We need a new kid-size soccer humanoid for the league squad: a walking robot that plays on its own, with no remote control. I want six a year, four to field and two as spares. It has to find the ball, walk up to it, turn, kick, and get up by itself after falling on its front or its back, which will happen several times a match. It carries nothing, so no hands, but the arms have to help push it off the floor. It plays indoors, in the dry, on the league's artificial grass.

The league wants 400 to 900 mm of height. Keep ours under 620 mm standing straight and under 5 kg, so that one person can carry it and its case. It should walk at 0.2 m/s and run 0.35 hours, about 21 minutes, on a charge. We change packs at half-time without tools. The head must see a ball right at the toes and look at least 100 degrees to either side. A handler must be able to cut the power to every joint with one press while the computer stays up. The frame has to take the full holding torque of whatever drives each joint, and a broken joint gets changed at the pitch side with hand tools.

Money: about 9,000 euros a robot for parts and outside work, and nothing spent on tooling that six a year can't pay back. We have a decent general workshop with printers, a router, a welding bench, lathes, mills, a saw, a laser and a press brake. Around us are firms for moulding, casting, gear cutting, composites, rubber and foam, plating and circuit boards. Use whatever suits the job.

**Design reasoning**

**What a match asks of the joints**

I design for 4.5 kg, or 44 N. The robot walks in a crouch with the shank leaning 39°, which puts the knee 112 × sin 39° = 70 mm ahead of the ankle. On one leg the knee holds 44 N × 70 mm = 3.1 N m. It does so for half of each stride, about 2.2 N m as a root mean square. Hip roll carries the body over half the hip spacing: 44 N × 48.5 mm = 2.1 N m. Standing on the toe edge, 88 mm ahead of the ankle, takes 3.9 N m.

When it gets up, I assume that the arms share half the weight, 11 N each. That is 1.3 N m at the elbow and 2.5 N m at the shoulder with the 228 mm arm straight out.

**Twenty-one axes, two sizes of servo**

Each leg has yaw, roll and pitch at the hip, a knee, and pitch and roll at the ankle. Each arm has three axes, the neck two and the waist one. Own gearboxes would mean 126 a year, with gears, housings and drivers to develop. The price aim rules that out, so every joint is a bus servo from the catalogue, with its motor, reducer, sensor and driver inside.

- The large servo (RX-64, 125 g) holds 6.3 N m and is rated at 2.9 N m continuous.
- The small one (RX-28, 72 g) holds 2.8 N m and is rated at 1.3 N m.

Large servos throughout would add 11 × 53 g = 0.58 kg and break the 5 kg limit. With small ones throughout the robot would be 0.53 kg lighter, but the knee would still need 2.7 N m of the 2.8 available. Even in a taller walk, with the shank at 20°, it would hold 1.1 N m as a root mean square, about twice a cautious fifth of 2.8. So ten large servos drive hip roll, hip pitch, knees and ankles. Eleven small ones do the rest; the yaw axes carry the weight along their axis, not as torque.

**Joints held from both sides**

A bracket on the horn alone would put every side load into the servo's own bearings. Instead, at 17 of the 21 joints a fork is screwed to the horn on one side and runs on a ball bearing on the other. Round a single servo it is 48 mm wide inside for the large one and 41 mm for the small. The waist has a bearing of its own. Neck pan and shoulder pitch hang on their horns alone. At a leg's pitch joint, 6.3 N m of roll torque then becomes a couple of 6.3 / 0.047 = 134 N.

The bearing sits in a turned hub on the fork. Its stainless pin goes in last, from outside, and leaves 0.4 mm of end float for errors in the fork's width.

**Hips, ankles and legs**

At hip and ankle the roll and pitch axes meet, which keeps the gait's sums simple. Two large servos stand square to each other, joined by a milled coupler. A folded saddle on the far side carries the roll idler. The same coupler and saddle serve all four blocks.

Thigh and shank are pairs of 2 mm 6061 plates. The outer shank plate turns freely on idlers at both ends, so it can't resist twist by itself. A 16 × 6 mm bar with a tenon and two M3 screws at each end ties it to the inner plate.

Above the hip block, a milled yoke takes the roll torque to the yaw horn. I considered a folded 4 mm bracket. Stiffness in twist goes roughly with the cube of thickness, so for the same width the yoke's 8.5 mm rear beam is about nine times as stiff. A folded 4 mm front plate closes the box and carries the yaw idler.

**A waist on one bearing**

Three small servos lie side by side between two 3 mm pelvis plates. The torso turns above the middle one, held from one side only, as a fork would have to reach round the pelvis. The upper body is about 2 kg by estimate. Lying level, with its centre about 100 mm from the bearing, it tilts the waist by 2 N m, and a fall multiplies that.

A crossed roller bearing, 20 × 31 × 5 mm and rated for 16 N m of tilt, takes this load. Four pins in the horn turn the hub, so the servo's shaft gives torque and carries neither weight nor tilt.

**Pack and power**

Five 18650 cells give 18.5 V and 3 Ah in 270 g. A four-cell pack would run the legs at 14.8 V and cut their top speed from 320 to 256°/s. The swinging hip needs about 1.2 N m at 250°/s, by estimate; at 18.5 V the servo gives 6.3 × (1 − 250 / 320) = 1.4 N m, and at 14.8 V almost nothing. At 18.0 V it is down to 6.3 × (18.0 / 18.5 − 250 / 320) = 1.2 N m, so a lower pack can't keep up that swing.

The large servos run straight from the pack. Converters make 15 V for the small servos, whose limit is 16 V, and 5 V for the controllers. The pack slides sideways into a folded box under the boards, between foam pieces, behind a hook-and-loop strap. A latching button cuts the servo rails and leaves the 5 V on.

**Arms, head and padding**

The forearms are 3 mm sheet with rubber tips, since they meet the floor. Their web is closed behind the elbow. A window there would leave a neck 8 mm wide, which the servo's full 2.8 N m would bend and twist with 2.0 N m each. That makes about 240 MPa, and 5052-H32 yields at 160. The closed web is 20.5 mm wide where the horn's cheek joins it, and is only twisted: √3 × 2800 × 3.26 / (20.5 × 3²) = 86 MPa.

The forks at shoulder and head are 3 mm too, as the same torque twists the strip between their cheeks. In 2 mm sheet the shoulder's 23 mm strip would see 166 MPa and the head's 17 mm strip 229. In 3 mm they see √3 × 2800 × 3.23 / (23 × 3²) = 76 MPa and √3 × 2800 × 3.32 / (17 × 3²) = 105 MPa. A 4.2 mm nut hole in its middle splits the head's strip into two of 6.4 mm, with half the torque each: √3 × 1400 × 3.84 / (6.4 × 3²) = 162 MPa, without the notch.
 Foam covers the chest and the right upper arm. The webcam sits on a pan and tilt neck, clamped in a folded cradle.

**Making six sets a year**

Moulds and casting dies can't pay back here. Printed nylon needs no tooling, but it is some forty times softer than aluminium, and the legs need stiffness. So most of the frame is laser cut:

- Folded pieces are 5052-H32, which bends without cracking: 1.5 and 2 mm at an inside radius of one thickness, 3 mm at 4 mm and 4 mm at 5 mm.
- The flat chest and back plates are 5052-H32 too. The other flat pieces, and the milled and turned aluminium ones, are 6061-T6.
- Milling is kept for 7 mm plates and for pieces with lugs, bores or threaded edges.
- Soles and arm tips are cut from rubber sheet.

**Wires that follow the joints**

Trunks of AWG 18 run down the outer sides of the legs to splices, with loops of slack at the joints. A 3 A servo plug then carries one large servo (2.6 A stalled) or two small ones (3 A). The 18.5 V and 15 V headers belong to different families, so they can't be swapped.

**Build and repair**

Servos are centred and addressed beforehand. The pelvis comes first, and the waist bearing goes on it as one unit with four screws. Each leg is built from the ankle up and bolted to its hip yoke. Battery box, shelf, shoulders, top frame, board stack, arms and head follow. Looms plug in from outside. The board stack slides out backward once the looms are unplugged and the back plate is off.

**Check against the brief**

- Height under 620 mm and within the league's 400 to 900 mm: met, 558 mm with the head level and a few millimetres more looking up.
- Mass under 5 kg: expected, 4.5 kg by estimate; add up the pieces' masses before release, and weigh the first robot.
- Walking at 0.2 m/s: not yet met. The knee's 2.2 N m is under the rated 2.9, but that rating looks generous. A cautious fifth of the holding torque is 1.3 N m, so heat is the main risk, at the knee and at hip roll with its 2.1 × 0.71 = 1.5 N m. The robot must walk taller, with the shank at 20°, for 44 N × 112 mm × sin 20° × 0.71 = 1.2 N m at the knee, and stand on both feet a third of the time, for 1.5 × √(2/3) = 1.2 N m at hip roll. Both pass by less than a tenth on an estimated mass, so the servos' temperatures must be checked over a whole charge. The pauses must lengthen the stride, not hurry the swing, as the hip has little to spare at 250°/s. The taller walk shortens the longest step, so step, lift and hip speed have to be worked out again for 0.2 m/s, at the pack's lowest voltage.
- 0.35 hours: to be tested. It allows a mean of 3 / 0.35 = 8.6 A.
- Getting up: to be tested. With the ankles at 80° the weight should come about 40 mm ahead of the heels.
- Finding the ball, turning and kicking on its own: to be tested.
- Artificial grass: to be tested. The soles are flat 2 mm rubber without studs; if they slip, studs must be added.
- Head: met to the sides, 120° each way against 100°. At 75° down, standing straight, the lens is 474 mm up and 30 mm behind the toe edge, which is then 11° below the picture's middle; whether the webcam's field of view reaches that far must be checked.
- Pack change without tools: met, by strap, pull tab and plug, with the left arm swung out of the way.
- One-press power cut: planned, by switches on the power board, whose circuit isn't in the model yet; the cut-off time is to be tested.
- Full holding torque: not yet met. Against a yield of 160 MPa, simple sums give 86 at the forearm's web, but 162 at the head fork's nut holes, so that strip must be wider. The other joints must be worked out, first the yoke's 2.5 mm floor under the yaw horn, and then tested.
- Pitch-side repair: to be tested. Every servo is screwed in, but there are several hundred small screws with thread locker.
- Falls: to be tested. The left upper arm has no pad, and at shoulder pitch and neck pan the servo's own bearings take the shock. The left arm needs a pad too, and the load on those bearings has to be calculated before release.
- 9,000 euros: not costed; quotes are needed first. Catalogue servos, laser-cut sheet, shared pieces and no costly tooling serve it.

The model that follows still has the 39° crouch; the taller walk and the pauses are set in the controller and hold up no part.

design.py (build123d, millimetres) builds the pieces and their assembly, and ends with product, the parts list, where each made piece names the folder of its shop programs. Its other words: bodies: what moves as one, the first standing still; joins: how the copies of a body hold; joints: a tree, each at 0 in the pose drawn; flexible: thin and springy; cables: drawn only; order: each copy with the way it comes from, and how far; show: about six seconds of the product at work; yearly: how many are made in a year; spec: the ratings, loads, sizes and flows of such a product; drives: what moves each axis; tools: tool points with their payload; balances: it walks, flies, swims or balances. Part 1 of 3:

FILE: design.py
"""TH-MOS kid-size soccer humanoid: 21 bus servos in a frame of black anodised aluminium."""

import functools
import math
from collections import defaultdict
from contextlib import contextmanager
from types import SimpleNamespace

from build123d import *


# Sheet and holes
SHEET, THIN, FOREARM_T, HIP_PLATE_T = 2, 1.5, 3, 4
BEND_R = {SHEET: SHEET, THIN: THIN, FOREARM_T: 4, HIP_PLATE_T: 5}  # inside radius by thickness: thick 5052-H32 takes a wider bend
CLEAR = {2: 2.2, 2.5: 2.7, 3: 3.2}
LOOSE = 3.1  # for M2.5 screws whose holes meet across bends
PITCH = {2: 0.4, 2.5: 0.45, 3: 0.5}
PAN_HEAD = {2: (4, 1.6), 2.5: (5, 2.1), 3: (5.6, 2.4)}  # ISO 7045: across, high
SUNK_HEAD, SUNK_HOLE = {2: 4.48, 2.5: 5.6, 3: 6.72}, {2: 4.5, 2.5: 5.7, 3: 6.8}  # ISO 10642
FLANGE_SCREW = 8  # through a bracket, a servo's flange and the whole of its nut
NUT_HOLE, NUT_D, NUT_H, NUT_SHANK = 4.2, 6.3, 1.5, 0.9  # self-clinching nut M2.5 and M3
FIT, LEAD_IN = 0.1, 0.4  # play on each side of a servo between two cheeks, and the chamfer that leads it in

# Bus servos, with the mounting faces of the RX-64 and RX-28. The output is z, the case runs toward -y.
# half, head, tail: outline of the flanges; flange, case, seat, fork: heights of flange face, cover, horn seat and horn face
# rated: the torque that it bears for long; peak: its holding torque; amps: the currents at these two
LARGE = SimpleNamespace(
    name="Large", half=20.1, head=13, tail=48.1, cover=14, cover_end=42, core=18, neck=14.5, core_end=41,
    flange=17, lip=3.5, case=20.5, seat=19.5, fork=24, row=17.3, rows=(4, -18, -40), end=(11, -45.3),
    horn=28, circle=22, screw=2.5, boss=10, boss_h=2, socket=-30, socket_z=3, label=(19, 6, -27),
    bearing=(6, 13, 5), rings=(8.2, 10.4), ring_z=1, idler_phase=0, idler_hole=13.2, idler_screw=14,
    rated=2.9, peak=6.3, speed=320, amps=(1.2, 2.6))
SMALL = SimpleNamespace(
    name="Small", half=17.8, head=11.8, tail=38.8, cover=12, cover_end=33, core=12, neck=12, core_end=32,
    flange=14.8, lip=2.8, case=17.75, seat=16.5, fork=20.5, row=15, rows=(4, -13, -30), end=(8.5, -36),
    horn=22, circle=16, screw=2, boss=8.4, boss_h=0, socket=-21.5, socket_z=0, label=(14, 6, -24),
    bearing=(6, 10, 3), rings=(7.3, 8.7), ring_z=1.5, idler_phase=45, idler_hole=8.6, idler_screw=12,
    rated=1.3, peak=2.8, speed=360, amps=(0.7, 1.5))
HORN_PHASE, RUN_GAP, COVER_GAP, SEAM = 22.5, 0.3, 0.3, 0.4
PLUG_L, PLUG_W, PLUG_H, PLUG_SUNK, PLUG_GRIP = 11.6, 10, 5.4, 1.5, 0.06  # four poles at 2.5 pitch
PRESS, PIN_PRESS, SLIDE = 0.01, 0.006, 0.01  # bearing seats N7, k5 and g6
IDLER_H, HUB_LIP = 4.5, 0.5  # from the idler's seat on the servo to the fork
PILOT_D, PILOT_H, INSERT_L = NUT_HOLE, 1, 7  # the idler pin's spigot, and the servo's brass M3 insert that takes it
END_FLOAT, PIN_HEAD = 0.4, 0.8  # the bearing slides on its pin, and so takes up the error in a fork's width

# Skeleton
HIP_X, ANKLE_Z, SHANK, THIGH = 48.5, 31, 112, 112
AXES_Y = 6  # waist, shoulders and neck stand behind the hips
SHOULDER_Z, SHOULDER_HORN_X, SHOULDER_REACH = 192.5, 76, 24
UPPER_ARM, FOREARM = 110, 118

# The walking crouch, in degrees
SHANK_LEAN, THIGH_LEAN, TORSO_LEAN = 39, 32, 8
ARM_PITCH, ARM_ROLL, ELBOW_BEND, HEAD_TILT = 3, {1: 2.5, -1: 4.5}, 8, 12

# Foot
FOOT_W, FOOT_TOE, FOOT_HEEL, FOOT_OUT, SOLE_T = 80, -88, 48, 5.5, 2
RIM_H, TOE_H, FOOT_HOLE = 10, 22, 20
FOOT_HOLES = [(s * x, y) for s in (1, -1) for x, ys in ((24, (-54, -14, 26)), (13, (-34, 6))) for y in ys]
UPRIGHT_W, UPRIGHT_FOOT, UPRIGHT_SCREW = 40, 15, (11, 9.5)
UPRIGHT_H = ANKLE_Z - SOLE_T - THIN

# Hip and ankle block: a pitch servo on the joint's centre and a roll servo beside it
ROLL_Y = 41.7
COUPLER_T, LUG_T, LUG_Z = 2.2, 2.5, (12, 44)
LUG_X = LARGE.flange + FIT
SADDLE_Y, SADDLE_Z, SADDLE_SCREW = LARGE.half + 2 * SHEET, (-11, 21.5), 12
ROLL_HORN_Y = ROLL_Y + LARGE.fork
ROLL_IDLER_Y = SADDLE_Y + IDLER_H

# Shank and thigh
LINK_R, LINK_WAIST = 14.5, 12
SHANK_SLOTS, SHANK_SLOT, THIGH_HOLES = (50, 78), (22, 12), [(61, 21), (85, 17)]  # lightening holes, from the knee
SPACER_W, SPACER_T, SPACER_THREAD, SPACER_SCREWS = 16, 6, 7, [(-5, 0), (5, 0)]
TENON_W, TENON_H, TENON_PLAY = 3, 1.5, 0.3  # locates the spacer in each plate
SPACER_TILT, SPACER_AT = 40, (14.3, -24)  # it lies along the knee servo's side at full bend; its middle, from the knee, along and across that tilt
KNEE_BLOCK_T, KNEE_BLOCK_FROM = LARGE.fork - LARGE.flange, 36.5

# Hip fork and pelvis
HIP_W, YAW_Z = 33, 52.5
YOKE_T, YOKE_CHEEK, YOKE_LUG, YOKE_R = 2.5, 4, 6, 6  # under the yaw horn, on the roll horn, behind the front plate; inside radius
YOKE_ARCH, YOKE_BEAMS = 12, (4, 8.5)  # half length of the thin part; thickness ahead of it and behind it
YAW_LOW, YAW_HIGH = YAW_Z - SMALL.fork, YAW_Z + SMALL.fork
HIP_SCREWS = [(-9, 37.5), (9, 37.5)]
HIP_HOLES = [(-9, 19.3, 11), (9, 19.3, 11), (0, 30.5, 9), (0, 55, 8.5), (-9, 63.5, 8), (9, 63.5, 8)]  # the top pair stays clear of the bend
PELVIS_T, POST_W, POST_D, POST_THREAD, POST_AT = 3, 12, 10, 6.5, (24.5, 2)
WAIST_BEARING, WAIST_RINGS = (20, 31, 5), (23.5, 27.5)  # crossed rollers
SEAT_W, BASE_T, SEAT_LIP, SEAT_FRONT_SCREWS = 36, 4, 0.8, [(-13, 13), (13, 13)]
SEAT_H = WAIST_BEARING[2] + SEAT_LIP
WAIST_H, WAIST_HUB_H, WAIST_BORE, CLAMP_CIRCLE = 10.5, 4.5, 5, 14
HUB_RIM, HUB_RIM_T, HUB_CIRCLE = 34, 3, 28
DRIVE_PIN, DRIVE_HOLE = (2.5, 3.5), 2.05  # ISO 2342 M2: length of thread and of shank

# Torso
FRONT_Y, BACK_Y = -38, 56  # depth
MID_Y = (FRONT_Y + BACK_Y) / 2
BOX_W, BOX_FRONT, BOX_Z, BOX_H, BOX_RETURN = 116, -35, YAW_HIGH + WAIST_H, 28, 13
SHELF_W, SHELF_Z, LIP_H, LIP_SCREW_Z = 120, BOX_Z + BOX_H, 10.5, 118.2
SHELF_EDGE = SHELF_W / 2 - 2 * THIN - 1  # where the side lips are cut away
SHELF_SCREWS = [(x, y) for x in (-51, 51) for y in (BOX_FRONT + 8, BACK_Y - 8)]
BATTERY, BAY_Y, PULL_TAB = (97, 72, 20), (BOX_FRONT + BACK_Y) / 2, (12, 16, 0.8)  # five 18650 cells side by side, and their board
FOAM_T, MAT_L, MAT_Y, MAT_SQUEEZE, BOLSTER_L, BOLSTER_SQUEEZE = 8, 30, 23, 1.2, 84, 0.5
LINER_L, LINER_W, LINER_T, LINER_X = 96, 70, 1, -6.5
BATTERY_Z = BOX_Z + SHEET + LINER_T
MAT_H = SHELF_Z - BATTERY_Z - BATTERY[2] + MAT_SQUEEZE
STRAP_W, STRAP_T, STRAP_Y = 16, 1.2, 29
TOP_Z, RAIL_H, RAIL_D, MOUNT_T, MOUNT_LOW = 208, 12, 9, 7, 172
MOUNT_X = SHOULDER_HORN_X - SMALL.fork - SMALL.flange
CHEST_W = 2 * (MOUNT_X - MOUNT_T)
RAIL_END_SCREWS = [(FRONT_Y + RAIL_D / 2, 200), (BACK_Y - RAIL_D / 2, 200)]
RAIL_SCREWS, RAIL_THREAD, RAIL_END_THREAD = [(-27, 205), (27, 205)], 5.5, 6.5
CHEST_SCREWS = [(-24, LIP_SCREW_Z), (24, LIP_SCREW_Z)]
CARRIER_SCREWS, BOX_BACK_SCREWS = [(-24, 119.7), (24, 119.7)], [(-24, 100), (24, 100)]
SIDE_Y, SIDE_LEG, SIDE_JOG_Z = (-10, 47), 8, 158.5
SIDE_WINDOW, WINDOW_RISE = (SIDE_Y[0] + SIDE_LEG + 1, SIDE_Y[1] - SIDE_LEG - 1), 6  # room for fingers at the plugs
SIDE_SCREW_Y = (SIDE_Y[0] + SIDE_LEG / 2, SIDE_Y[1] - SIDE_LEG / 2)
BUTTON_AT, BUTTON_D, BUTTON_SCREWS = (-70, -4, 88.5), 17.5, [(-50, 8), (-50, 28)]
STOP_X, STOP_Y, STOP_TOP = BOX_W / 2, (2, 34), 98
BATTERY_X = MAT_H - 0.2 - STOP_X + BATTERY[0] / 2
STRAP_X = BATTERY_X + BATTERY[0] / 2 + 0.1
TONGUE_W, CARRIER_W, BACK_W, FUSE_WINDOW = 24, 90, 76, (54, 14)
BOARD_W, BOARD_D, BOARD_T, BOARD_R = 96, 80, 1.6, 3
BOARD_HOLES = [(x, y) for x in (-36, 36) for y in (-35, 35)]
STANDOFFS = (8, 20, 15)
CARRIER_Z = SHELF_Z + THIN
POWER_Z = CARRIER_Z + STANDOFFS[0]
COMPUTER_Z = POWER_Z + BOARD_T + STANDOFFS[1]
MOTION_Z = COMPUTER_Z + BOARD_T + STANDOFFS[2]
PORTS = [(-24, 16, 13), (24, 14.5, 7)]  # the computer's LAN and USB ports: x, wide, high
FAN_W, FAN_H, FAN_Y, FAN_EAR, FAN_SCREWS = 40, 10, -18, 3, [(x, y) for x in (-17.5, 17.5) for y in (-17.5, 17.5)]
SINK_W, SINK_L, SINK_H, FINS = 30, 42, 13, 13
COMPUTER_HEADERS, COMPUTER_HEADER_H = {"supply": (43, 30), "serial": (43, -10), "camera": (43, 12), "fan": (-43, 6), "wireless": (-43, -14)}, 7

# Upright SPOX headers for the leads that stay within the stack: x, y, poles, and the turn of their row
POLE, HEADER_W, HEADER_H, MATED_H, HEADER_X = 2.5, 4.9, 5.9, 8.9, 44
LINK_HEADER = (-20, -35, 5, 0)
POWER_HEADERS = {"computer": (HEADER_X, 34.5, 3, 90), "link": LINK_HEADER}
MOTION_HEADERS = {"link": LINK_HEADER, "serial": (HEADER_X, -24, 3, 90)}

# Side-entry headers on the power board's open edges: side, y, poles. Each voltage has a family of its own, so no plug fits another's header
EDGE_HEADERS = {"left leg": (1, 21.5, 6), "right leg": (-1, 21.5, 6), "left arm": (1, -24.8, 4), "right arm": (-1, -24.8, 4),
                "pelvis": (-1, 7.5, 4), "neck": (-1, -5, 4), "button": (-1, -35, 2)}
FAMILIES = {  # header and plug: wide, high, long outside; pegs: behind the mouth, along the edge
    6: SimpleNamespace(name="Mini-Fit Jr", amps=9, pitch=4.2, rows=2, header=(13.8, 10, 12.8), plug=(13.8, 9.6, 11), pegs=[(6.6, -4.2), (6.6, 4.2)]),
    4: SimpleNamespace(name="Micro-Fit", amps=8.5, pitch=3, rows=2, header=(9.65, 7.4, 9.9), plug=(6.85, 7, 7.4), pegs=[(4.6, 0)]),
    2: SimpleNamespace(name="SPOX", amps=3, pitch=POLE, rows=1, header=(7.4, 4.9, 7.9), plug=(6, 3.5, 3), pegs=[])}
PEG_HOLE, LEG_PIN_HOLE, LEG_PIN_ROWS = 3, 1.8, (13.9, 19.4)
XT60_Y, XT60_W, XT60_H, XT60_L, XT60_GRIP = 0, 15.5, 8.2, 15, 8.5
XT60_PINS_X, XT60_POLES = BOARD_W / 2 - 16.35, 7.2
CHEST_PAD_Z, CHEST_PAD_STEP, CHEST_PAD_POCKET = 96, 11, 2.5
CHEST_PAD = [(31, 10), (33, 16), (34, 19.5), (34.5, 21), (34.5, 21.5), (34, 21.5), (33, 21), (32, 20), (31.5, 17.5), (30.5, 11)]  # half width, thickness
CHEST_PAD_R, TAPE_T, TAPE_GAP, TAPE_Z = 6.5, 0.3, 14, (120, 180)  # two strips with a gap between them, and a band over their tops

# Arm
SHOULDER_FORK_W, FORK_T = 23, FOREARM_T  # shoulder and head forks: in 2 mm sheet a servo's full torque would twist them past their yield
ARM_JOG_AT, ARM_JOG, ARM_PLATE_END = 40, 13, UPPER_ARM - 8
ARM_FACE = SMALL.half + THIN
WEB_Y, BLADE_X, BLADE_D, CHEEK_L = 19.6, 0.5, 19, 18.5
BLADE_HOLE, BLADE_HOLES, WEB_HOLE_X, FLANGE_HOLE_Z = 12, [-49 - 23 * k for k in range(3)], 10, 12.5
TIP_T, TIP_W, TIP_L, TIP_PROUD, TIP_HOOK = 10, 17, 21, 4, 10
BLADE_L = FOREARM - TIP_PROUD
ARM_PAD_Z, ARM_PAD_STEP, ARM_PAD_R, ARM_PAD_CHANNEL = -23, 4.5, 6, ARM_FACE + THIN
ARM_PAD = [(-22.5, 27, 27), (-23, 27, 28), (-23, 27, 28.5), (-23, 27, 29), (-23, 26.5, 29), (-22.5, 24, 28), (-21, 21, 24.5), (-20.6, 20.6, 23.5),
           (-21, 21, 24.5), (-23.5, 23, 27.5), (-27, 25, 29.5), (-30, 26, 30.5), (-32, 26, 31), (-32.5, 25.5, 31), (-32.5, 25, 31), (-32.5, 24.5, 31)]  # outer side, inner side, half depth
ARM_PAD_TOP, ARM_PAD_HEM = [(3, -23), (30, -40)], [(-35, -76), (-27, -83), (-16, -86.5), (17, -90), (22, -82), (29, -75)]
ARM_TAPE_Z = (-46, -59)

# Neck and head
PAN_Z = TOP_Z - SHEET - SMALL.flange + SMALL.fork
TILT_UP = 2 * SHEET + SMALL.half
HEAD_FORK_H, HEAD_Y, HEAD_FORK_D = 21, 9, 17
CRADLE_D, CRADLE_H, CRADLE_SCREWS, CLAMP_Z = 18, 23, [(-6.5, 0), (6.5, 0)], (7.5, 16)
CRADLE_LIP = (16, 12)  # behind the camera: wide, high
CAMERA_W, CAMERA_D, CAMERA_H, LENS_Z, LENS_OUT, LENS_D = 26.4, 22, 42.5, 32, 11, 19
CRADLE_IN = CAMERA_W / 2 + 0.1

# Wiring
WIRE_D, FEED_D, WIRE, RED_WIRE, TIED = 1.3, 1.8, "black rubber", "#7a1d18 rubber", True  # AWG 22 and AWG 18
SPLICE, BLOCK_SPLICE_Z, KNEE_SPLICE_AT = (10, 16, 5), 13, (-14.5, 61)  # wide, long, thick; above a roll axis; on the outer thigh plate
TIE_W, TIE_T, TIE_HEAD, BUNDLE_D, TRUNK_D = 2.5, 1, (3.6, 4.7, 4.7), 3.2, 4.4
SHANK_TIE, SHANK_TIES, THIGH_TIE = (6.5, 6.4, 0.2), (47, 81), (9, 6.4, 0.2)  # round a plate's front strip, at these lengths from the knee
PELVIS_TIE, PELVIS_TIE_AT = (7, 8.5, 0.2), (25.5, 37.5)
ARM_TIE, ARM_TIE_X = (10.1, 5.4, 0.2), 11.3
ARM_SLACK = [(54, 44, 208), (48, 52, 211), (48, 60, 210), (54, 65, 209), (62, 62, 209), (67, 53, 211)]  # a bight behind the right shoulder, paid out as the arm swings back
WAIST_SLACK = [(51, 58, 79), (38, 58, 74), (26, 64, 74), (12, 65, 75), (5, 55, 76), (10, 44, 74)]  # a bight in each leg's trunk, paid out as the waist turns
HIP_SLACK = [(44, 44, 73), (58, 47, 75), (66, 57, 73), (66, 66, 63), (64, 66, 50), (68, 56, 42), (73, 46, 32)]  # a bight behind the right hip, paid out as the toe turns in
WAIST_TIE, WAIST_TIE_Z = (11.2, 7.5, 0.2), 98
NECK_TIE, NECK_TIE_AT, TIE_HOLE, TIE_HOLES = (7.1, 11, 0.2), (49.25, 177.5), 3.5, 9.5

X, Y, Z = Vector(1, 0, 0), Vector(0, 1, 0), Vector(0, 0, 1)
UP, DOWN = (Align.CENTER, Align.CENTER, Align.MIN), (Align.CENTER, Align.CENTER, Align.MAX)


# ---------------------------------------------------------------- features

def outline(*corners, mode=Mode.ADD):
    """A sketch face through corners (x, y) or (x, y, radius)."""
    face = Face(Wire.make_polygon([c[:2] for c in corners]))
    for x, y, r in (c for c in corners if len(c) == 3):
        face = face.fillet_2d(r, [face.vertices().sort_by_distance((x, y, 0))[0]])
    add(face, mode=mode)


def both(*corners):
    """The corners of a right half, then those of its mirror image."""
    return [*corners, *[(-c[0], *c[1:]) for c in reversed(corners)]]


def touch(point, r, side=1):
    """Where a line from the point meets a circle about the origin, anticlockwise (1) or clockwise (-1) of it."""
    turn = math.atan2(point[1], point[0]) + side * math.acos(r / math.hypot(*point[:2]))
    return r * math.cos(turn), r * math.sin(turn)


def holes(points, d):
    with Locations(*points):
        Circle(d / 2, mode=Mode.SUBTRACT)


def tapped(places, d, depth):
    """Blind tapped holes, drilled three pitches deeper than the thread."""
    with Locations(*places):
        Cylinder(d / 2, depth, align=DOWN, mode=Mode.SUBTRACT)
        Cylinder((d - PITCH[d]) / 2, depth + 3 * PITCH[d], align=DOWN, mode=Mode.SUBTRACT)


def sunk_holes(places, d, depth=None):
    with Locations(*places):
        CounterSinkHole(CLEAR[d] / 2, SUNK_HOLE[d] / 2, depth, 90)


def fold(wall, at, way, length, angle, t, y0=0):
    """Bends a wall along an edge, toward the wall's +z if the angle is positive.
    at: the edge's middle; way: the direction in which the sheet leaves. Gives the plane of the next wall, on which the bend ends at y = y0."""
    out = wall.x_dir * way[0] + wall.y_dir * way[1]
    along, foot = out.cross(wall.z_dir), wall.from_local_coords((*at, 0))
    axis = Axis(foot + wall.z_dir * (BEND_R[t] + t if angle > 0 else -BEND_R[t]), along * math.copysign(1, angle))
    add(Solid.revolve(Face.make_rect(length, t, Plane(foot + wall.z_dir * t / 2, along, out)), abs(angle), axis))
    origin, normal = Vector(Vertex(foot - out * y0).rotate(axis, abs(angle))), wall.z_dir.rotate(Axis((0, 0, 0), axis.direction), abs(angle))
    return Plane(origin, along, normal)


def jog(offset, angle, t):
    """The flat between two opposite bends that set a wall over by offset, and how far the whole step runs."""
    a = math.radians(angle)
    flat = (offset - 3 * t * (1 - math.cos(a))) / math.sin(a)
    return flat, 3 * t * math.sin(a) + flat * math.cos(a)


def facing(frame, at, out, head):
    """A place in a frame, with its z along out and its y along head."""
    return frame * Plane(at, head.cross(out), out).location


def round_about(d, count, phase=0, at=(0, 0)):
    turns = [math.radians(phase + 360 * k / count) for k in range(count)]
    return [(at[0] + d / 2 * math.cos(a), at[1] + d / 2 * math.sin(a)) for a in turns]


def bolt_circle(servo, at=(0, 0)):
    return round_about(servo.circle, 8, HORN_PHASE, at)


def idler_circle(servo, at=(0, 0)):
    return round_about(servo.circle, 4, servo.idler_phase, at)


def horn_holes(servo, at=(0, 0)):
    """Mates with the servo's horn: eight screws, and a pilot round its boss."""
    holes(bolt_circle(servo, at=at), CLEAR[servo.screw])
    holes([at], servo.boss + 0.2)


def idler_holes(servo, at=(0, 0)):
    holes(idler_circle(servo, at), CLEAR[servo.screw])
    holes([at], servo.idler_hole)


def flange_points(servo, rows=(0, 1, 2), end=False, sides=(-1, 1)):
    """The servo's M2.5 flange nuts: those of some rows along its sides, and the two at its tail."""
    return [(s * servo.row, servo.rows[k]) for k in rows for s in sides] + [(s * servo.end[0], servo.end[1]) for s in (-1, 1) if end]


def cover_window(servo, to=None, x=0, y=0, way=1):
    """Clears the servo's raised cover and its horn; way: the side on which the servo's head lies."""
    half, head = servo.cover + COVER_GAP, to or servo.head + 0.5
    corners = both((half, -servo.cover_end - COVER_GAP, 3), (half, head, 3))
    outline(*[(x + a, y + way * b, r) for a, b, r in corners], mode=Mode.SUBTRACT)


# ---------------------------------------------------------------- bought parts

def make_servo_case(servo):
    s, inside = servo, servo.flange - servo.lip
    step = s.socket + PLUG_L / 2 + 1.5
    if s.core > s.neck:
        housing = both((s.neck, -s.core_end, 1.5), (s.neck, step), (s.core, step), (s.core, s.head, 4.5))
    else:
        housing = both((s.core, -s.core_end, 1.5), (s.core, s.head, 2))
    with BuildPart() as case:
        with BuildSketch():  # motor and gear housing
            outline(*housing)
        extrude(amount=inside, both=True)
        for way in (1, -1):
            with BuildSketch(Plane.XY.offset(way * (inside - 2.5))):  # seam between the shells
                outline(*housing)
                offset(amount=-SEAM, mode=Mode.SUBTRACT)
            extrude(amount=-way * SEAM, mode=Mode.SUBTRACT)
            with BuildSketch(Plane.XY.offset(way * inside)):  # flange
                outline(*both((s.end[0] + 3, -s.tail, 2), (s.half, s.rows[2] - 3, 2), (s.half, s.rows[0] + 3, 2), (s.cover, s.head, 2)))
            extrude(amount=way * s.lip)
            chamfer(case.faces().sort_by(Axis((0, 0, 0), Z * way))[-1].edges().filter_by(Axis.Y), LEAD_IN)
            with BuildSketch(Plane.XY.offset(way * s.flange)):  # cover
                outline(*both((s.cover, -s.cover_end, 3.5), (s.cover, s.head, 7)))
            extrude(amount=way * (s.case - s.flange))
            with BuildSketch(Plane.XY.offset(way * inside)):  # captive nuts
                with Locations(*flange_points(s, end=True)):
                    RegularPolygon(2.5, 6, major_radius=False, rotation=30)
            extrude(amount=-way * 2)
            with BuildSketch(Plane.XY.offset(way * s.flange)):
                with Locations(*flange_points(s, end=True)):
                    Circle(2.5 / 2)
            extrude(amount=-way * (s.lip + 3.5), mode=Mode.SUBTRACT)
            with Locations((way * s.neck, s.socket, s.socket_z)):  # bus socket
                Box(2 * PLUG_SUNK, PLUG_L - PLUG_GRIP, PLUG_W - PLUG_GRIP, mode=Mode.SUBTRACT)
        with Locations((0, 0, s.seat)):  # seat of the horn
            Cylinder(s.horn / 2 + 0.5, 2, align=UP, mode=Mode.SUBTRACT)
        with BuildSketch(Plane.XY.offset(s.case)):  # recess for the type plate
            with Locations((0, s.label[2])):
                RectangleRounded(*s.label[:2], 1)
        extrude(amount=-0.4, mode=Mode.SUBTRACT)
        with Locations((0, 0, s.seat)):
            Cylinder(4.03, 6, align=DOWN, mode=Mode.SUBTRACT)
        with Locations((0, 0, IDLER_H - s.fork)):  # an open step for the idler, with its pilot and thread
            Box(2 * s.half, s.horn + 3, 2, align=DOWN, mode=Mode.SUBTRACT)
            Cylinder(PILOT_D / 2, PILOT_H + 0.2, align=UP, mode=Mode.SUBTRACT)
            Cylinder(3 / 2, PILOT_H + INSERT_L, align=UP, mode=Mode.SUBTRACT)
    return case.part


def make_servo_horn(servo):
    s, top = servo, servo.fork + servo.boss_h
    with BuildPart() as horn:
        with BuildSketch(Plane.XZ):
            outline((0, s.seat - 6), (4, s.seat - 6), (4, s.seat + RUN_GAP), (s.horn / 2, s.seat + RUN_GAP),
                    (s.horn / 2, s.fork - LEAD_IN), (s.horn / 2 - LEAD_IN, s.fork), (0, s.fork))
        revolve(axis=Axis.Z)
        if s.boss_h:
            with Locations((0, 0, s.fork)):
                Cylinder(s.boss / 2, s.boss_h, align=UP)
            chamfer(horn.edges().sort_by(Axis.Z)[-1], LEAD_IN)
        with BuildSketch(Plane.XY.offset(s.fork)):
            with Locations(*bolt_circle(s)):
                Circle(s.screw / 2)
        extrude(amount=-6, mode=Mode.SUBTRACT)
        with BuildSketch(Plane.XY.offset(top)):  # the sunk centre screw
            Circle(3.1)
            Circle(2.4, mode=Mode.SUBTRACT)
            Rectangle(2.8, 0.7)
            Rectangle(0.7, 2.8)
        extrude(amount=-1.2, mode=Mode.SUBTRACT)
        with Locations((0, s.horn / 2, s.fork)):  # index notch: it faces the case's head in the middle of the sensor's 300 degrees
            Box(0.8, 2, 2, mode=Mode.SUBTRACT)
    return horn.part


def make_plug():
    with BuildPart() as plug:
        with Locations((0, 0, -PLUG_SUNK)):
            Box(PLUG_W, PLUG_L, PLUG_SUNK + PLUG_H, align=UP)
        with Locations((0, 0, PLUG_H)):  # a raised rim, with a shallow recess inside it
            Box(PLUG_W - 2.4, PLUG_L - 3, 0.5, align=DOWN, mode=Mode.SUBTRACT)
    return plug.part


def make_header(poles):
    with BuildPart() as header:
        Box((poles + 1) * POLE, HEADER_W, HEADER_H, align=UP)
        with Locations((0, 0, HEADER_H)):
            Box((poles + 0.4) * POLE - PLUG_GRIP, HEADER_W - 1.4 - PLUG_GRIP, HEADER_H - 1, align=DOWN, mode=Mode.SUBTRACT)
    return header.part


def make_header_plug(poles):
    with BuildPart() as plug:
        with Locations((0, 0, 1)):
            Box((poles + 0.4) * POLE, HEADER_W - 1.4, MATED_H - 1, align=UP)
    return plug.part


def make_edge_header(poles):
    """Its mouth is at z = 0, and it stands on y = 0."""
    f = FAMILIES[poles]
    with BuildPart() as header:
        with Locations((0, f.header[1] / 2)):
            Box(*f.header, align=DOWN)
            Box(f.plug[0] - 1.4 - PLUG_GRIP, f.plug[1] - 1.4 - PLUG_GRIP, f.header[2] - 3, align=DOWN, mode=Mode.SUBTRACT)
    return header.part


def make_edge_plug(poles):
    f = FAMILIES[poles]
    with BuildPart() as plug:
        with Locations((0, f.header[1] / 2)):
            Box(*f.plug, align=UP)
            Box(f.plug[0] - 1.4, f.plug[1] - 1.4, f.header[2] - 3.3, align=DOWN)
        if f.rows > 1:
            with BuildSketch(Plane.YZ):  # thumb latch
                top, long = f.header[1] + 0.2, f.plug[2]
                outline((top, -4), (top + 1.2, -4), (top + 3, long - 1), (top + 1.8, long - 1), (top + 1, 3), (top - 1, 3), (top - 1, 1), (top, 1))
            extrude(amount=f.pitch / 2, both=True)
    return plug.part


def make_splice():
    """Crimped joints of a loom, side by side in one glue-lined sleeve"""
    with BuildPart() as splice:
        Box(*SPLICE, align=UP)
        fillet(splice.edges().filter_by(Axis.Y), 1.5)
    return splice.part


def xt60_section(inset=0):
    """Mates with an XT60: one side is bevelled, as its key."""
    w, h = XT60_W / 2 - inset, XT60_H / 2 - inset
    outline((-w, -h), (w - 2.5, -h), (w, 2.5 - h), (w, h - 2.5), (w - 2.5, h), (-w, h))


def make_battery_socket():
    """Its mouth is at z = 0."""
    with BuildPart() as socket:
        Box(XT60_W, XT60_H, XT60_L, align=DOWN)
        with BuildSketch():
            xt60_section(0.9 + PLUG_GRIP / 2)
        extrude(amount=-7.5, mode=Mode.SUBTRACT)
    return socket.part


def make_battery_plug():
    with BuildPart() as plug:
        for inset, length in ((0, XT60_GRIP), (0.9, -7.2)):
            with BuildSketch():
                xt60_section(inset)
            extrude(amount=length)
    return plug.part


def make_cable_tie(wide, deep, corner):
    """Drawn tight round a section."""
    with BuildPart() as tie:
        with BuildSketch():
            RectangleRounded(wide + 2 * TIE_T, deep + 2 * TIE_T, corner + TIE_T)
            RectangleRounded(wide, deep, corner, mode=Mode.SUBTRACT)
        extrude(amount=TIE_W / 2, both=True)
        with Locations((0, deep / 2 + 0.2, 0)):
            Box(TIE_HEAD[1], TIE_HEAD[0], TIE_HEAD[2], align=(Align.CENTER, Align.MIN, Align.CENTER))
    return tie.part


def make_ring(bore, outside, width):
    with BuildPart() as ring:
        Cylinder(outside / 2, width, align=UP)
        Hole(bore / 2)
    return ring.part


def make_outer_ring(sizes, rings):
    """A ball bearing's outer ring, with its balls and shields as one."""
    with BuildPart() as ring:
        add(make_ring(rings[1], *sizes[1:]))
        with Locations((0, 0, 0.3)):
            add(make_ring(rings[0] + 0.2, rings[1], sizes[2] - 0.6))
    return ring.part


def make_screw(d, length):
    across, high = PAN_HEAD[d]
    with BuildPart() as screw:
        with BuildSketch(Plane.XZ):
            outline((0, -length), (d / 2 - 0.25, -length), (d / 2, 0.25 - length), (d / 2, 0), (across / 2, 0), (across / 2, high, 0.55 * high), (0, high))
        revolve(axis=Axis.Z)
        with BuildSketch(Plane.XY.offset(high)):
            Rectangle(d, 0.25 * d)
            Rectangle(0.25 * d, d)
        extrude(amount=-0.55 * high, mode=Mode.SUBTRACT)
    return screw.part


def make_sunk_screw(d, length):
    across, tip = SUNK_HEAD[d], 0.1 * d
    with BuildPart() as screw:
        with BuildSketch(Plane.XZ):
            outline((0, -length), (d / 2 - tip, -length), (d / 2, tip - length), (d / 2, (d - across) / 2), (across / 2, 0), (0, 0))
        revolve(axis=Axis.Z)
        with BuildSketch():
            RegularPolygon(0.32 * d, 6, major_radius=False)
        extrude(amount=-0.4 * d, mode=Mode.SUBTRACT)
    return screw.part


def make_drive_pin():
    """A headless screw: the thread is below z = 0, the plain shank above."""
    with BuildPart() as pin:
        with Locations((0, 0, -DRIVE_PIN[0])):
            Cylinder(2 / 2, sum(DRIVE_PIN), align=UP)
        chamfer(pin.edges().filter_by(GeomType.CIRCLE), 0.3)
        with Locations((0, 0, DRIVE_PIN[1])):
            Box(0.3, 2, 0.7, align=DOWN, mode=Mode.SUBTRACT)
    return pin.part


def make_clinch_nut(d):
    with BuildPart() as nut:
        Cylinder(NUT_D / 2, NUT_H, align=UP)
        Cylinder(NUT_HOLE / 2, NUT_SHANK, align=DOWN)
        Hole(d / 2)
    return nut.part


def make_hexagon_standoff(length):
    with BuildPart() as standoff:
        with BuildSketch():
            RegularPolygon(5.5 / 2, 6, major_radius=False)
        extrude(amount=length)
        Cylinder(3 / 2, 6, align=DOWN)
        with Locations((0, 0, length)):
            Hole(3 / 2, 6)
    return standoff.part


def make_battery():
    """The cells lie along y, so both ends are round; a tab at the outer end pulls it out."""
    long, wide, high = BATTERY
    with BuildPart() as pack:
        with BuildSketch(Plane.XZ):
            with Locations((0, high / 2)):
                SlotOverall(long, high)
        extrude(amount=wide / 2, both=True)
        fillet(pack.edges().filter_by(Axis.Y, reverse=True), 1.5)
        with Locations((long / 2, -PULL_TAB[1] / 2, high / 2)):
            Box(2 * PULL_TAB[0], *PULL_TAB[1:])
    return pack.part


def make_battery_strap():
    """Drawn tight through the floor and the shelf, across the pack's end, and closed on itself outside"""
    inside, top = STRAP_X + STRAP_T, SHELF_Z + THIN
    room = [(inside, BOX_Z), (BOX_W / 2, BOX_Z), (BOX_W / 2, BOX_Z + SHEET), (SHELF_EDGE, top), (inside, top)]
    with BuildPart() as strap:
        with BuildSketch():
            outline(*room)
            offset(amount=STRAP_T)
            outline(*room, mode=Mode.SUBTRACT)
        extrude(amount=STRAP_W / 2, both=True)
    return strap.part


def make_button_body():
    with BuildPart() as body:
        Cylinder(7, 1.5, align=UP)
        Cylinder(6, 12, align=DOWN)
        Cylinder(5, 18, align=DOWN)
        with Locations((-2.5, 0, -18), (2.5, 0, -18)):
            Box(0.5, 2.2, 5, align=DOWN)
        with Locations((0, 0, 1.5)):
            Hole(4.05, 4.5)
    return body.part


def make_button_cap():
    with BuildPart() as cap:
        with BuildSketch(Plane.XZ):
            outline((0, -1.5), (4, -1.5), (4, 3), (BUTTON_D / 2, 3), (BUTTON_D / 2, 7, 2), (0, 7.6))
        revolve(axis=Axis.Z)
    return cap.part


def make_button_nut():
    with BuildPart() as nut:
        with BuildSketch():
            RegularPolygon(7, 6, major_radius=False, rotation=30)
            Circle(6, mode=Mode.SUBTRACT)
        extrude(amount=3)
    return nut.part


def make_bare_board():
    with BuildPart() as board:
        with BuildSketch():
            RectangleRounded(BOARD_W, BOARD_D, BOARD_R)
            holes(BOARD_HOLES, CLEAR[3])
        extrude(amount=BOARD_T)
    return board.part


def make_computer():
    """A single-board PC with its heat sink, and its LAN and USB ports at the back"""
    with BuildPart() as computer:
        add(make_bare_board())
        with Locations((0, FAN_Y + FAN_W / 2 + 0.2 + SINK_L / 2, BOARD_T)):  # the fins run from the blower to the back plate's slots
            Box(SINK_W, SINK_L, 2, align=UP)
            with GridLocations((SINK_W - 0.8) / (FINS - 1), 1, FINS, 1):
                Box(0.8, SINK_L, SINK_H, align=UP)
        with Locations(*[(x, y + FAN_Y) for x, y in FAN_SCREWS]):  # threaded bushes for the blower
            Cylinder(2, BOARD_T, align=DOWN)
            Hole(2 / 2)
        for x, w, h in PORTS:
            with Locations((x, BOARD_D / 2 - 5, BOARD_T)):
                Box(w, 20, h, align=UP)
            with Locations((x, BOARD_D / 2 + 5, BOARD_T + h / 2)):
                Box(w - 2.5, 16, h - 2.5, mode=Mode.SUBTRACT)
        with Locations(*[(x, y, BOARD_T) for x, y in COMPUTER_HEADERS.values()]):  # four headers with their plugs as one, and the wireless module
            Box(6, 13, COMPUTER_HEADER_H, align=UP)
    return computer.part


def make_fan():
    """A flat blower: it draws from above and blows toward +y. Case and wheel are one"""
    r = FAN_W / 2 - 1
    with BuildPart() as fan:
        with BuildSketch():
            RectangleRounded(FAN_W, FAN_W, 2.5)
            holes(FAN_SCREWS, CLEAR[2])
        extrude(amount=FAN_EAR)
        for wall, low, high, mode in ((0, 0, FAN_H, Mode.ADD), (1, 1, FAN_H - 1, Mode.SUBTRACT)):
            with BuildSketch(Plane.XY.offset(low)):
                Circle(r - wall)
                Rectangle(SINK_W - 2 * wall, FAN_W / 2, align=(Align.CENTER, Align.MIN))
            extrude(amount=high - low, mode=mode)
        with Locations((0, 0, FAN_H)):
            Cylinder(r - 5.5, 1, align=DOWN, mode=Mode.SUBTRACT)
        Cylinder(r - 11, FAN_H - 2, align=UP)
        with PolarLocations(r - 5, 12):
            Box(4, 0.6, FAN_H - 2, align=UP)
    return fan.part


def make_camera():
    """An upright webcam; it looks along +y."""
    half, centre = CAMERA_W / 2, CAMERA_H - CAMERA_W / 2
    with BuildPart() as camera:
        with BuildSketch():
            with BuildLine():
                ThreePointArc((half, CAMERA_D / 2 - 5), (0, CAMERA_D / 2), (-half, CAMERA_D / 2 - 5))
                Polyline((-half, CAMERA_D / 2 - 5), (-half, -CAMERA_D / 2), (half, -CAMERA_D / 2), (half, CAMERA_D / 2 - 5))
            make_face()
            fillet(vertices(), 3)
        extrude(amount=centre)
        fillet(camera.edges().group_by(Axis.Z)[0], SHEET)
        revolve(camera.faces().sort_by(Axis.Z)[-1].split(Plane.YZ), Axis((0, 0, centre), -Y), 180)
        for y, z, d in ((2, centre, CAMERA_W - 1), (CAMERA_D / 2 + LENS_OUT - 3, LENS_Z, LENS_D + 0.6)):  # lens barrel
            with BuildSketch(Plane((0, y, z), -X, Y)):
                Circle(d / 2)
        loft()
        with Locations((0, CAMERA_D / 2, LENS_Z - LENS_D / 2 - 6.5)):  # microphone slot
            Box(0.8, 2, 6, mode=Mode.SUBTRACT)
        with Locations((0, -3, CAMERA_H - 1)):  # snapshot button
            Cylinder(3, 1.5, align=UP)
        with Locations(*[(k * half, 2, centre / 2 + 1) for k in (1, -1)]):  # seams between the front and the rear shell
            Box(2 * SEAM, SEAM, centre - 4, mode=Mode.SUBTRACT)
    return camera.part


def make_lens_ring():
    with BuildPart() as ring:
        with BuildSketch(Plane.XZ):
            outline((LENS_D / 2 - 2.6, 0), (LENS_D / 2, 0), (LENS_D / 2, 3, 1.4), (LENS_D / 2 - 2.6, 3, 0.8))
        revolve(axis=Axis.Z)
    return ring.part


def make_lens():
    with BuildPart() as lens:
        with BuildSketch(Plane.XZ):
            outline((0, 0), (LENS_D / 2 - 2.6, 0), (LENS_D / 2 - 2.6, 2), (4.4, 2), (3.4, 0.8), (0, 1.5))
        revolve(axis=Axis.Z)
    return lens.part


# ---------------------------------------------------------------- idlers

def make_idler_hub(servo):
    """Holds the bearing against a lip, inside a fork's cheek, and stands clear of the servo; z = 0 is the side toward the servo."""
    high, seat = IDLER_H - servo.ring_z + HUB_LIP, (servo.bearing[1] - PRESS) / 2
    rim, bore = servo.horn / 2, servo.rings[1] / 2 + 0.1
    with BuildPart() as hub:
        with BuildSketch(Plane.XZ):
            outline((bore, 0), (rim - LEAD_IN, 0), (rim, LEAD_IN), (rim, high - 0.3), (rim - 0.3, high), (seat + 0.3, high), (seat, high - 0.3), (seat, HUB_LIP), (bore, HUB_LIP))
        revolve(axis=Axis.Z)
        with Locations(*idler_circle(servo)):
            Hole(servo.screw / 2)
    return hub.part


def make_large_idler_hub():
    return make_idler_hub(LARGE)


def make_small_idler_hub():
    return make_idler_hub(SMALL)


def idler_pin_length(servo):
    return servo.ring_z + servo.bearing[2] + END_FLOAT + PIN_HEAD


def make_idler_pin(servo):
    """Goes in through the bearing when the fork is on. Its spigot takes the radial load into the servo or the saddle"""
    r, head, top = (servo.bearing[0] - SLIDE) / 2, servo.rings[0] / 2, idler_pin_length(servo)
    bore, pilot = CLEAR[3] / 2, (PILOT_D - 0.03) / 2
    with BuildPart() as pin:
        with BuildSketch(Plane.XZ):
            outline((bore, -PILOT_H), (pilot - 0.2, -PILOT_H), (pilot, 0.2 - PILOT_H), (pilot, 0), (r - 0.3, 0), (r, 0.3),
                    (r, top - PIN_HEAD), (head, top - PIN_HEAD), (head, top), (bore, top))
        revolve(axis=Axis.Z)
    return pin.part


def make_large_idler_pin():
    return make_idler_pin(LARGE)


def make_small_idler_pin():
    return make_idler_pin(SMALL)


# ---------------------------------------------------------------- foot

FOOT_NUT_Y = (-ROLL_HORN_Y - UPRIGHT_SCREW[1], ROLL_IDLER_Y + UPRIGHT_SCREW[1])
FOOT_NUTS = [(s * FOOT_OUT + k * UPRIGHT_SCREW[0], y) for s in (1, -1) for k in (1, -1) for y in FOOT_NUT_Y]  # one tray suits both feet


def make_foot_tray():
    t = THIN
    half, toe, heel = FOOT_W / 2 - 2 * t, FOOT_TOE + 2 * t, FOOT_HEEL - 2 * t
    with BuildPart() as tray:
        with BuildSketch():
            outline(*both((half, toe), (half, heel)))
            holes(both((half, toe), (half, heel)), 2 * t)  # corner reliefs
            holes(FOOT_HOLES, FOOT_HOLE)
            holes(FOOT_NUTS, NUT_HOLE)
        extrude(amount=t)
        ends = [((0, toe), (0, -1), 2 * half, FOOT_W, TOE_H), ((0, heel), (0, 1), 2 * half, FOOT_W, RIM_H)]
        sides = [((s * half, (toe + heel) / 2), (s, 0), heel - toe, heel - toe + 2 * t - 1.6, RIM_H) for s in (1, -1)]
        for at, way, length, wide, high in ends + sides:
            with BuildSketch(fold(Plane.XY, at, way, length - 2 * t, 90, t, 2 * t)):
                outline(*both((wide / 2, 2 * t), (wide / 2, high, 1.5)))
            extrude(amount=t)
    return tray.part


def make_sole():
    with BuildPart() as sole:
        with BuildSketch():
            outline(*both((FOOT_W / 2 - THIN, FOOT_TOE + THIN, 3), (FOOT_W / 2 - THIN, FOOT_HEEL - THIN, 3)))
            holes(FOOT_NUTS, NUT_D + 0.7)
        extrude(amount=SOLE_T)
    return sole.part


def make_upright(pattern):
    t, half, root = SHEET, UPRIGHT_W / 2, 2 * SHEET - UPRIGHT_H
    shoulder = (half, root + 6)
    with BuildPart() as upright:
        with BuildSketch():
            Circle(LINK_R)
            outline(*both((half, root), (*shoulder, 6), touch(shoulder, LINK_R)))
            pattern(LARGE)
        extrude(amount=t)
        with BuildSketch(fold(Plane.XY, (0, root), (0, -1), UPRIGHT_W, 90, t, 2 * t)):
            outline(*both((half, 2 * t), (half, UPRIGHT_FOOT, 3)))
            holes(both(UPRIGHT_SCREW), LOOSE)
        extrude(amount=t)
    return upright.part


def make_front_upright():
    return make_upright(horn_holes)


def make_rear_upright():
    return make_upright(idler_holes)


# ---------------------------------------------------------------- hip and ankle block

COUPLER_SCREWS = flange_points(LARGE, rows=(0,), end=True)
LUG_HOLE_Z = ROLL_Y - LARGE.flange - LARGE.row


def make_coupler():
    """Lies on the roll servo's rear flange, and holds the pitch servo square to it between two lugs"""
    s, high = LARGE, ROLL_Y - LARGE.flange - LARGE.cover - COVER_GAP
    with BuildPart() as coupler:
        with BuildSketch():
            outline(*both((s.half + 0.4, -s.tail - 0.9, 3), (s.half + 0.4, s.rows[0] + 4, 2)))
            cover_window(s, to=20)
            holes(COUPLER_SCREWS, CLEAR[2.5])
        extrude(amount=COUPLER_T)
        with BuildSketch():
            with Locations(*[(k * (LUG_X + LUG_T / 2), -sum(LUG_Z) / 2) for k in (1, -1)]):
                RectangleRounded(LUG_T, LUG_Z[1] - LUG_Z[0], 0.8)
        extrude(amount=high)
        chamfer(coupler.edges().group_by(Axis.Z)[-1], LEAD_IN)
        with BuildSketch(Plane.YZ):
            with Locations(*[(y, LUG_HOLE_Z) for y in s.rows[1:]]):
                Circle(CLEAR[2.5] / 2)
        extrude(amount=s.half + 1, both=True, mode=Mode.SUBTRACT)
    return coupler.part


def make_saddle():
    """Spans the pitch servo's free side and carries the idler of the roll axis; z = 0 is its outer face."""
    t, s, (low, high) = SHEET, LARGE, SADDLE_Z
    with BuildPart() as saddle:
        with BuildSketch():
            outline(*both((LUG_X - t, low), (LUG_X - t, high)))
            holes([(0, 0)], NUT_HOLE)  # takes the nut from inside, and the idler pin's spigot from outside
        extrude(amount=t)
        for k in (1, -1):
            with BuildSketch(fold(Plane.XY, (k * (LUG_X - t), (low + high) / 2), (k, 0), high - low, 90, t, 2 * t)):
                outline(*both(((high - low) / 2, 2 * t), ((high - low) / 2, SADDLE_Y - s.cover - COVER_GAP, 1.5)))
                holes([(k * (y + (low + high) / 2), SADDLE_Y - s.row) for y in s.rows[:2]], CLEAR[2.5])
            extrude(amount=t)
    return saddle.part


# ---------------------------------------------------------------- shank and thigh

def make_shank_plate(pattern):
    """From the knee, at the origin, down to the ankle."""
    waist = (LINK_WAIST, -32)
    top = touch(waist, LINK_R)
    with BuildPart() as plate:
        with BuildSketch():
            with Locations((0, 0), (0, -SHANK)):
                Circle(LINK_R)
            outline(*both((top[0], -SHANK - top[1]), (waist[0], -SHANK - waist[1], 60), (*waist, 60), top))
            pattern(LARGE)
            pattern(LARGE, (0, -SHANK))
            with Locations(Rot(0, 0, -SPACER_TILT) * Pos(SPACER_AT)):
                holes(SPACER_SCREWS, CLEAR[3])
                RectangleRounded(TENON_W + TENON_PLAY, SPACER_T + TENON_PLAY, 0.3, mode=Mode.SUBTRACT)
            with Locations(*[(0, -y) for y in SHANK_SLOTS]):
                SlotOverall(*SHANK_SLOT, rotation=90, mode=Mode.SUBTRACT)
        extrude(amount=SHEET)
    return plate.part


def make_inner_shank_plate():
    return make_shank_plate(horn_holes)


def make_outer_shank_plate():
    return make_shank_plate(idler_holes)


def make_shank_spacer():
    """The outer plate turns freely on both its idlers, so this bar, with two screws at each end, keeps the shank from twisting."""
    with BuildPart() as spacer:
        Box(SPACER_W, SPACER_T, 2 * LARGE.fork)
        Box(TENON_W, SPACER_T, 2 * (LARGE.fork + TENON_H))
        tapped([Plane((x, y, k * LARGE.fork), z_dir=Z * k) for x, y in SPACER_SCREWS for k in (1, -1)], 3, SPACER_THREAD)
    return spacer.part


KNEE_SCREWS = flange_points(LARGE, rows=(2,), end=True)


def make_thigh_plate(pattern):
    """Drawn about the knee axis, like the servo that it holds; the hip lies at y = -THIGH."""
    wide = (LARGE.half + 0.4, -LARGE.tail - 4)
    hip = touch((wide[0], wide[1] + THIGH), LINK_R, -1)
    with BuildPart() as plate:
        with BuildSketch():
            with Locations((0, -THIGH)):
                Circle(LINK_R)
            outline(*both((hip[0], hip[1] - THIGH), (*wide, 30), (wide[0], -KNEE_BLOCK_FROM, 3)))
            pattern(LARGE, (0, -THIGH))
            holes(KNEE_SCREWS, CLEAR[2.5])
            for y, d in THIGH_HOLES:
                holes([(0, -y)], d)
        extrude(amount=SHEET)
    return plate.part


def make_inner_thigh_plate():
    return make_thigh_plate(horn_holes)


def make_outer_thigh_plate():
    return make_thigh_plate(idler_holes)


def make_knee_block():
    """Fills the step between the knee servo's flange and a thigh plate."""
    with BuildPart() as block:
        with BuildSketch():
            outline(*both((LARGE.end[0] + 4, -LARGE.tail - 1.4, 3), (LARGE.half + 0.4, LARGE.rows[2] - 4, 3), (LARGE.half + 0.4, -KNEE_BLOCK_FROM, 2)))
            cover_window(LARGE)
            holes(KNEE_SCREWS, CLEAR[2.5])
        extrude(amount=KNEE_BLOCK_T)
    return block.part


# ---------------------------------------------------------------- hip fork and pelvis

def make_hip_yoke():
    """Milled from the side (x backward, y up, about the hip's centre): a lug for the front plate, and a solid beam that takes the roll torque
    from the rear cheek to the yaw horn. It is thin only under that horn, and its screws there are countersunk, for the thigh passes close when the leg rolls out."""
    front, rear, top, r = -ROLL_IDLER_Y, ROLL_HORN_Y + YOKE_CHEEK, HIP_SCREWS[0][1] + 4.5, YOKE_R
    arch, (ahead, behind) = YAW_LOW - YOKE_T, (YAW_LOW - t for t in YOKE_BEAMS)
    with BuildPart() as yoke:
        with BuildSketch():
            outline((front, top), (front, ahead), (-YOKE_ARCH - 3, ahead, r), (-YOKE_ARCH, arch, r), (YOKE_ARCH, arch, r), (YOKE_ARCH + arch - behind, behind, r),
                    (ROLL_HORN_Y, behind, r), (ROLL_HORN_Y, -LINK_R), (rear, -LINK_R, 2), (rear, YAW_LOW, r), (front + YOKE_LUG, YAW_LOW, r), (front + YOKE_LUG, top, 1))
        extrude(amount=HIP_W / 2, both=True)
        under, cheek = Plane((0, arch, 0), X, -Y).location, Plane((rear, 0, 0), Z, X).location
        sunk_holes([under * Pos(p) for p in bolt_circle(SMALL)], SMALL.screw, YOKE_T)
        with Locations(*[cheek * Pos(p) for p in bolt_circle(LARGE)]):
            Hole(CLEAR[LARGE.screw] / 2, YOKE_CHEEK)
        for face, servo in ((under, SMALL), (cheek, LARGE)):
            with Locations(face):
                Hole(servo.boss / 2 + 0.1, YOKE_CHEEK)
        with Locations(*[Plane((front, z, x), Z, -X) for x, z in HIP_SCREWS]):
            Hole(2.5 / 2, YOKE_LUG + 1)
    return yoke.part

def make_hip_front_plate():
    """From the roll idler, at the origin, up and over to the yaw idler, to which it passes the leg's tilting moment."""
    t, r, half = HIP_PLATE_T, BEND_R[HIP_PLATE_T], HIP_W / 2
    with BuildPart() as plate:
        with BuildSketch():
            outline(*both((half, -17, 8), (half, YAW_HIGH - r)))
            idler_holes(LARGE)
            holes(HIP_SCREWS, LOOSE)
            for x, y, d in HIP_HOLES:
                holes([(x, y)], d)
        extrude(amount=t)
        with BuildSketch(fold(Plane.XY, (0, YAW_HIGH - r), (0, 1), HIP_W, -90, t, r - ROLL_IDLER_Y)):
            outline(*both((half, r - ROLL_IDLER_Y), (half, 0)))
            Circle(half)
            idler_holes(SMALL)
        extrude(amount=t)
    return plate.part


def make_pelvis_plate():
    """Above and below the three yaw servos, whose cases run backward (+y)."""
    s, edge = SMALL, HIP_X + SMALL.half + 0.4
    with BuildPart() as plate:
        with BuildSketch():
            outline(*both((s.cover, -3), (HIP_X - s.half - 4, -3, 3), (HIP_X - s.half, -7, 2), (edge, -7, 2.5), (edge, s.tail + 3, 6), (HIP_X - s.half, s.tail + 3, 10),
                          (s.half, AXES_Y + s.tail + 3, 10)))
            for x, y in ((-HIP_X, 0), (0, AXES_Y), (HIP_X, 0)):
                cover_window(s, 20, x, y, -1)
                holes([(x + a, y - b) for a, b in flange_points(s, rows=(0, 1, 2) if x == 0 else (0, 2))], CLEAR[2.5])
            holes(both(POST_AT), CLEAR[2.5])
            holes(both((POST_AT[0], 24)), 8)
            holes(both(PELVIS_TIE_AT), TIE_HOLE)
        extrude(amount=PELVIS_T)
    return plate.part


def make_pelvis_post():
    with BuildPart() as post:
        Box(POST_W, POST_D, 2 * SMALL.flange)
        tapped([Plane((0, 0, k * SMALL.flange), z_dir=Z * k) for k in (1, -1)], 2.5, POST_THREAD)
    return post.part


SEAT_SCREWS, DRIVE_PINS = flange_points(SMALL, rows=(1, 2)), bolt_circle(SMALL)[::2]
HUB_SCREWS, CLAMP_SCREWS = round_about(HUB_CIRCLE, 6), round_about(CLAMP_CIRCLE, 4, HORN_PHASE + 45)
WAIST_RING_Z = SMALL.flange + PELVIS_T + BASE_T
WAIST_COLLAR = WAIST_RING_Z - SMALL.fork - RUN_GAP


def seat_plan(front_holes):
    half = SEAT_W / 2
    outline(*both((half, SMALL.rows[2] - 3.5, 3), (half, half, 10)))
    holes([(0, 0)], WAIST_RINGS[1])
    holes([(0, SMALL.rows[2] + 6.5)], 10)
    holes(SEAT_SCREWS, CLEAR[2.5])
    holes(SEAT_FRONT_SCREWS, front_holes)


def make_waist_base():
    """Lies on the pelvis, round the horn, and carries the bearing's outer ring"""
    with BuildPart() as base:
        with BuildSketch():
            seat_plan(CLEAR[2])
        extrude(amount=BASE_T)
    return base.part


def make_waist_seat():
    """Holds the outer ring in its bore, and down on the base by a lip all round"""
    with BuildPart() as seat:
        with BuildSketch():
            seat_plan(2)
        extrude(amount=SEAT_H)
        with Locations(Plane.XY.rotated((180, 0, 0))):
            bore = (WAIST_BEARING[1] - PRESS) / 2
            CounterSinkHole(bore, bore + LEAD_IN, WAIST_BEARING[2], 90)
    return seat.part


def make_waist_hub():
    """Enters the inner ring from below, and stands clear of the horn, whose four pins turn it: the servo gives torque and bears nothing"""
    r, collar = (WAIST_BEARING[0] + PIN_PRESS) / 2, WAIST_RINGS[0] / 2
    with BuildPart() as hub:
        with BuildSketch(Plane.XZ):
            outline((WAIST_BORE / 2, 0), (collar, 0), (collar, WAIST_COLLAR), (r, WAIST_COLLAR), (r, WAIST_HUB_H - 0.3), (r - 0.3, WAIST_HUB_H), (WAIST_BORE / 2, WAIST_HUB_H))
        revolve(axis=Axis.Z)
        with Locations(*DRIVE_PINS):
            Hole(DRIVE_HOLE / 2)
        with Locations(*CLAMP_SCREWS):
            Hole(3 / 2)
    return hub.part


def make_waist_flange():
    """Clamps the inner ring against the hub. Its tapped rim spreads the torso's tilting moment into the floor of the battery box; z = 0 is its top"""
    r, step, rim = (WAIST_BEARING[0] - 2 * SLIDE) / 2, WAIST_RINGS[0] / 2, HUB_RIM / 2
    ring, end = WAIST_RING_Z + WAIST_BEARING[2] - SMALL.fork - WAIST_H, RUN_GAP + WAIST_HUB_H + 0.2 - WAIST_H
    with BuildPart() as flange:
        with BuildSketch(Plane.XZ):
            outline((WAIST_BORE / 2, end), (r - 0.3, end), (r, end + 0.3), (r, ring), (step, ring), (step, -HUB_RIM_T),
                    (rim - 0.5, -HUB_RIM_T), (rim, 0.5 - HUB_RIM_T), (rim, 0), (WAIST_BORE / 2, 0))
        revolve(axis=Axis.Z)
        sunk_holes(CLAMP_SCREWS, 3)
        with Locations(*HUB_SCREWS):
            Hole(2.5 / 2)
    return flange.part


# ---------------------------------------------------------------- torso

def strap_slot():
    with Locations((STRAP_X + STRAP_T - 1.5, STRAP_Y)):
        RectangleRounded(3, STRAP_W + 2, 0.5, mode=Mode.SUBTRACT)


def make_battery_box():
    """A channel, open at both ends, whose return flanges carry the shelf."""
    t, half = SHEET, BOX_W / 2
    with BuildPart() as box:
        with BuildSketch():
            outline(*both((half, BOX_FRONT + 2 * t), (half, BACK_Y - 2 * t)))
            with Locations((-half, sum(STOP_Y) / 2)):  # room for the bend of the button bracket
                RectangleRounded(2 * t + 1, STOP_Y[1] - STOP_Y[0] + 3, 1, mode=Mode.SUBTRACT)
            strap_slot()
            holes(both((30, BAY_Y)), 18)
        extrude(amount=t)
        with Locations(*[(x, y + AXES_Y, t) for x, y in HUB_SCREWS], *[(x, y, t) for x, y in BUTTON_SCREWS]):  # sunk, so that the pack slides over them
            CounterSinkHole(LOOSE / 2, SUNK_HOLE[2.5] / 2, t, 90)
        for k, y in ((-1, BOX_FRONT), (1, BACK_Y)):
            wall = fold(Plane.XY, (0, y - k * 2 * t), (0, k), BOX_W, 90, t, BOX_Z + 2 * t)
            with BuildSketch(wall):
                outline(*both((half, BOX_Z + 2 * t), (half, SHELF_Z - 2 * t)))
                if k > 0:
                    holes(BOX_BACK_SCREWS, NUT_HOLE)
                    with Locations(*both((half - WAIST_TIE[0] - 1.05, WAIST_TIE_Z))):  # for the ties of the leg looms
                        RectangleRounded(2.5, 4, 0.5, mode=Mode.SUBTRACT)
            extrude(amount=t)
            with BuildSketch(fold(wall, (0, SHELF_Z - 2 * t), (0, 1), BOX_W, 90, t, 2 * t)):
                outline(*both((half, 2 * t), (half, BOX_RETURN, 2)))
                holes([(a, abs(b - y)) for a, b in SHELF_SCREWS if k * b > 0], NUT_HOLE)
            extrude(amount=t)
    return box.part


def make_battery_mat():
    """Two of these under the shelf hold the pack down, and one cushions its end stop; y = 0 is glued, and the ends are ramps"""
    with BuildPart() as mat:
        with BuildSketch():
            outline(*both((MAT_L / 2, 0), (MAT_L / 2, MAT_H - 3), (MAT_L / 2 - 8, MAT_H)))
        extrude(amount=FOAM_T)
    return mat.part


def make_battery_liner():
    """Flat on the floor: the pack slides in on it, and it keeps metal away from the cells"""
    with BuildPart() as liner:
        with BuildSketch():
            RectangleRounded(LINER_L, LINER_W, 2)
        extrude(amount=LINER_T)
    return liner.part


def make_battery_bolster():
    """Two of these centre the pack between the walls; y = 0 is glued to a wall, and the ends are ramps"""
    half, deep = BOLSTER_L / 2, (BACK_Y - BOX_FRONT - BATTERY[1]) / 2 - SHEET + BOLSTER_SQUEEZE
    with BuildPart() as bolster:
        with BuildSketch():
            outline(*both((half, 0), (half, deep - 4), (half - 10, deep)))
        extrude(amount=FOAM_T)
    return bolster.part
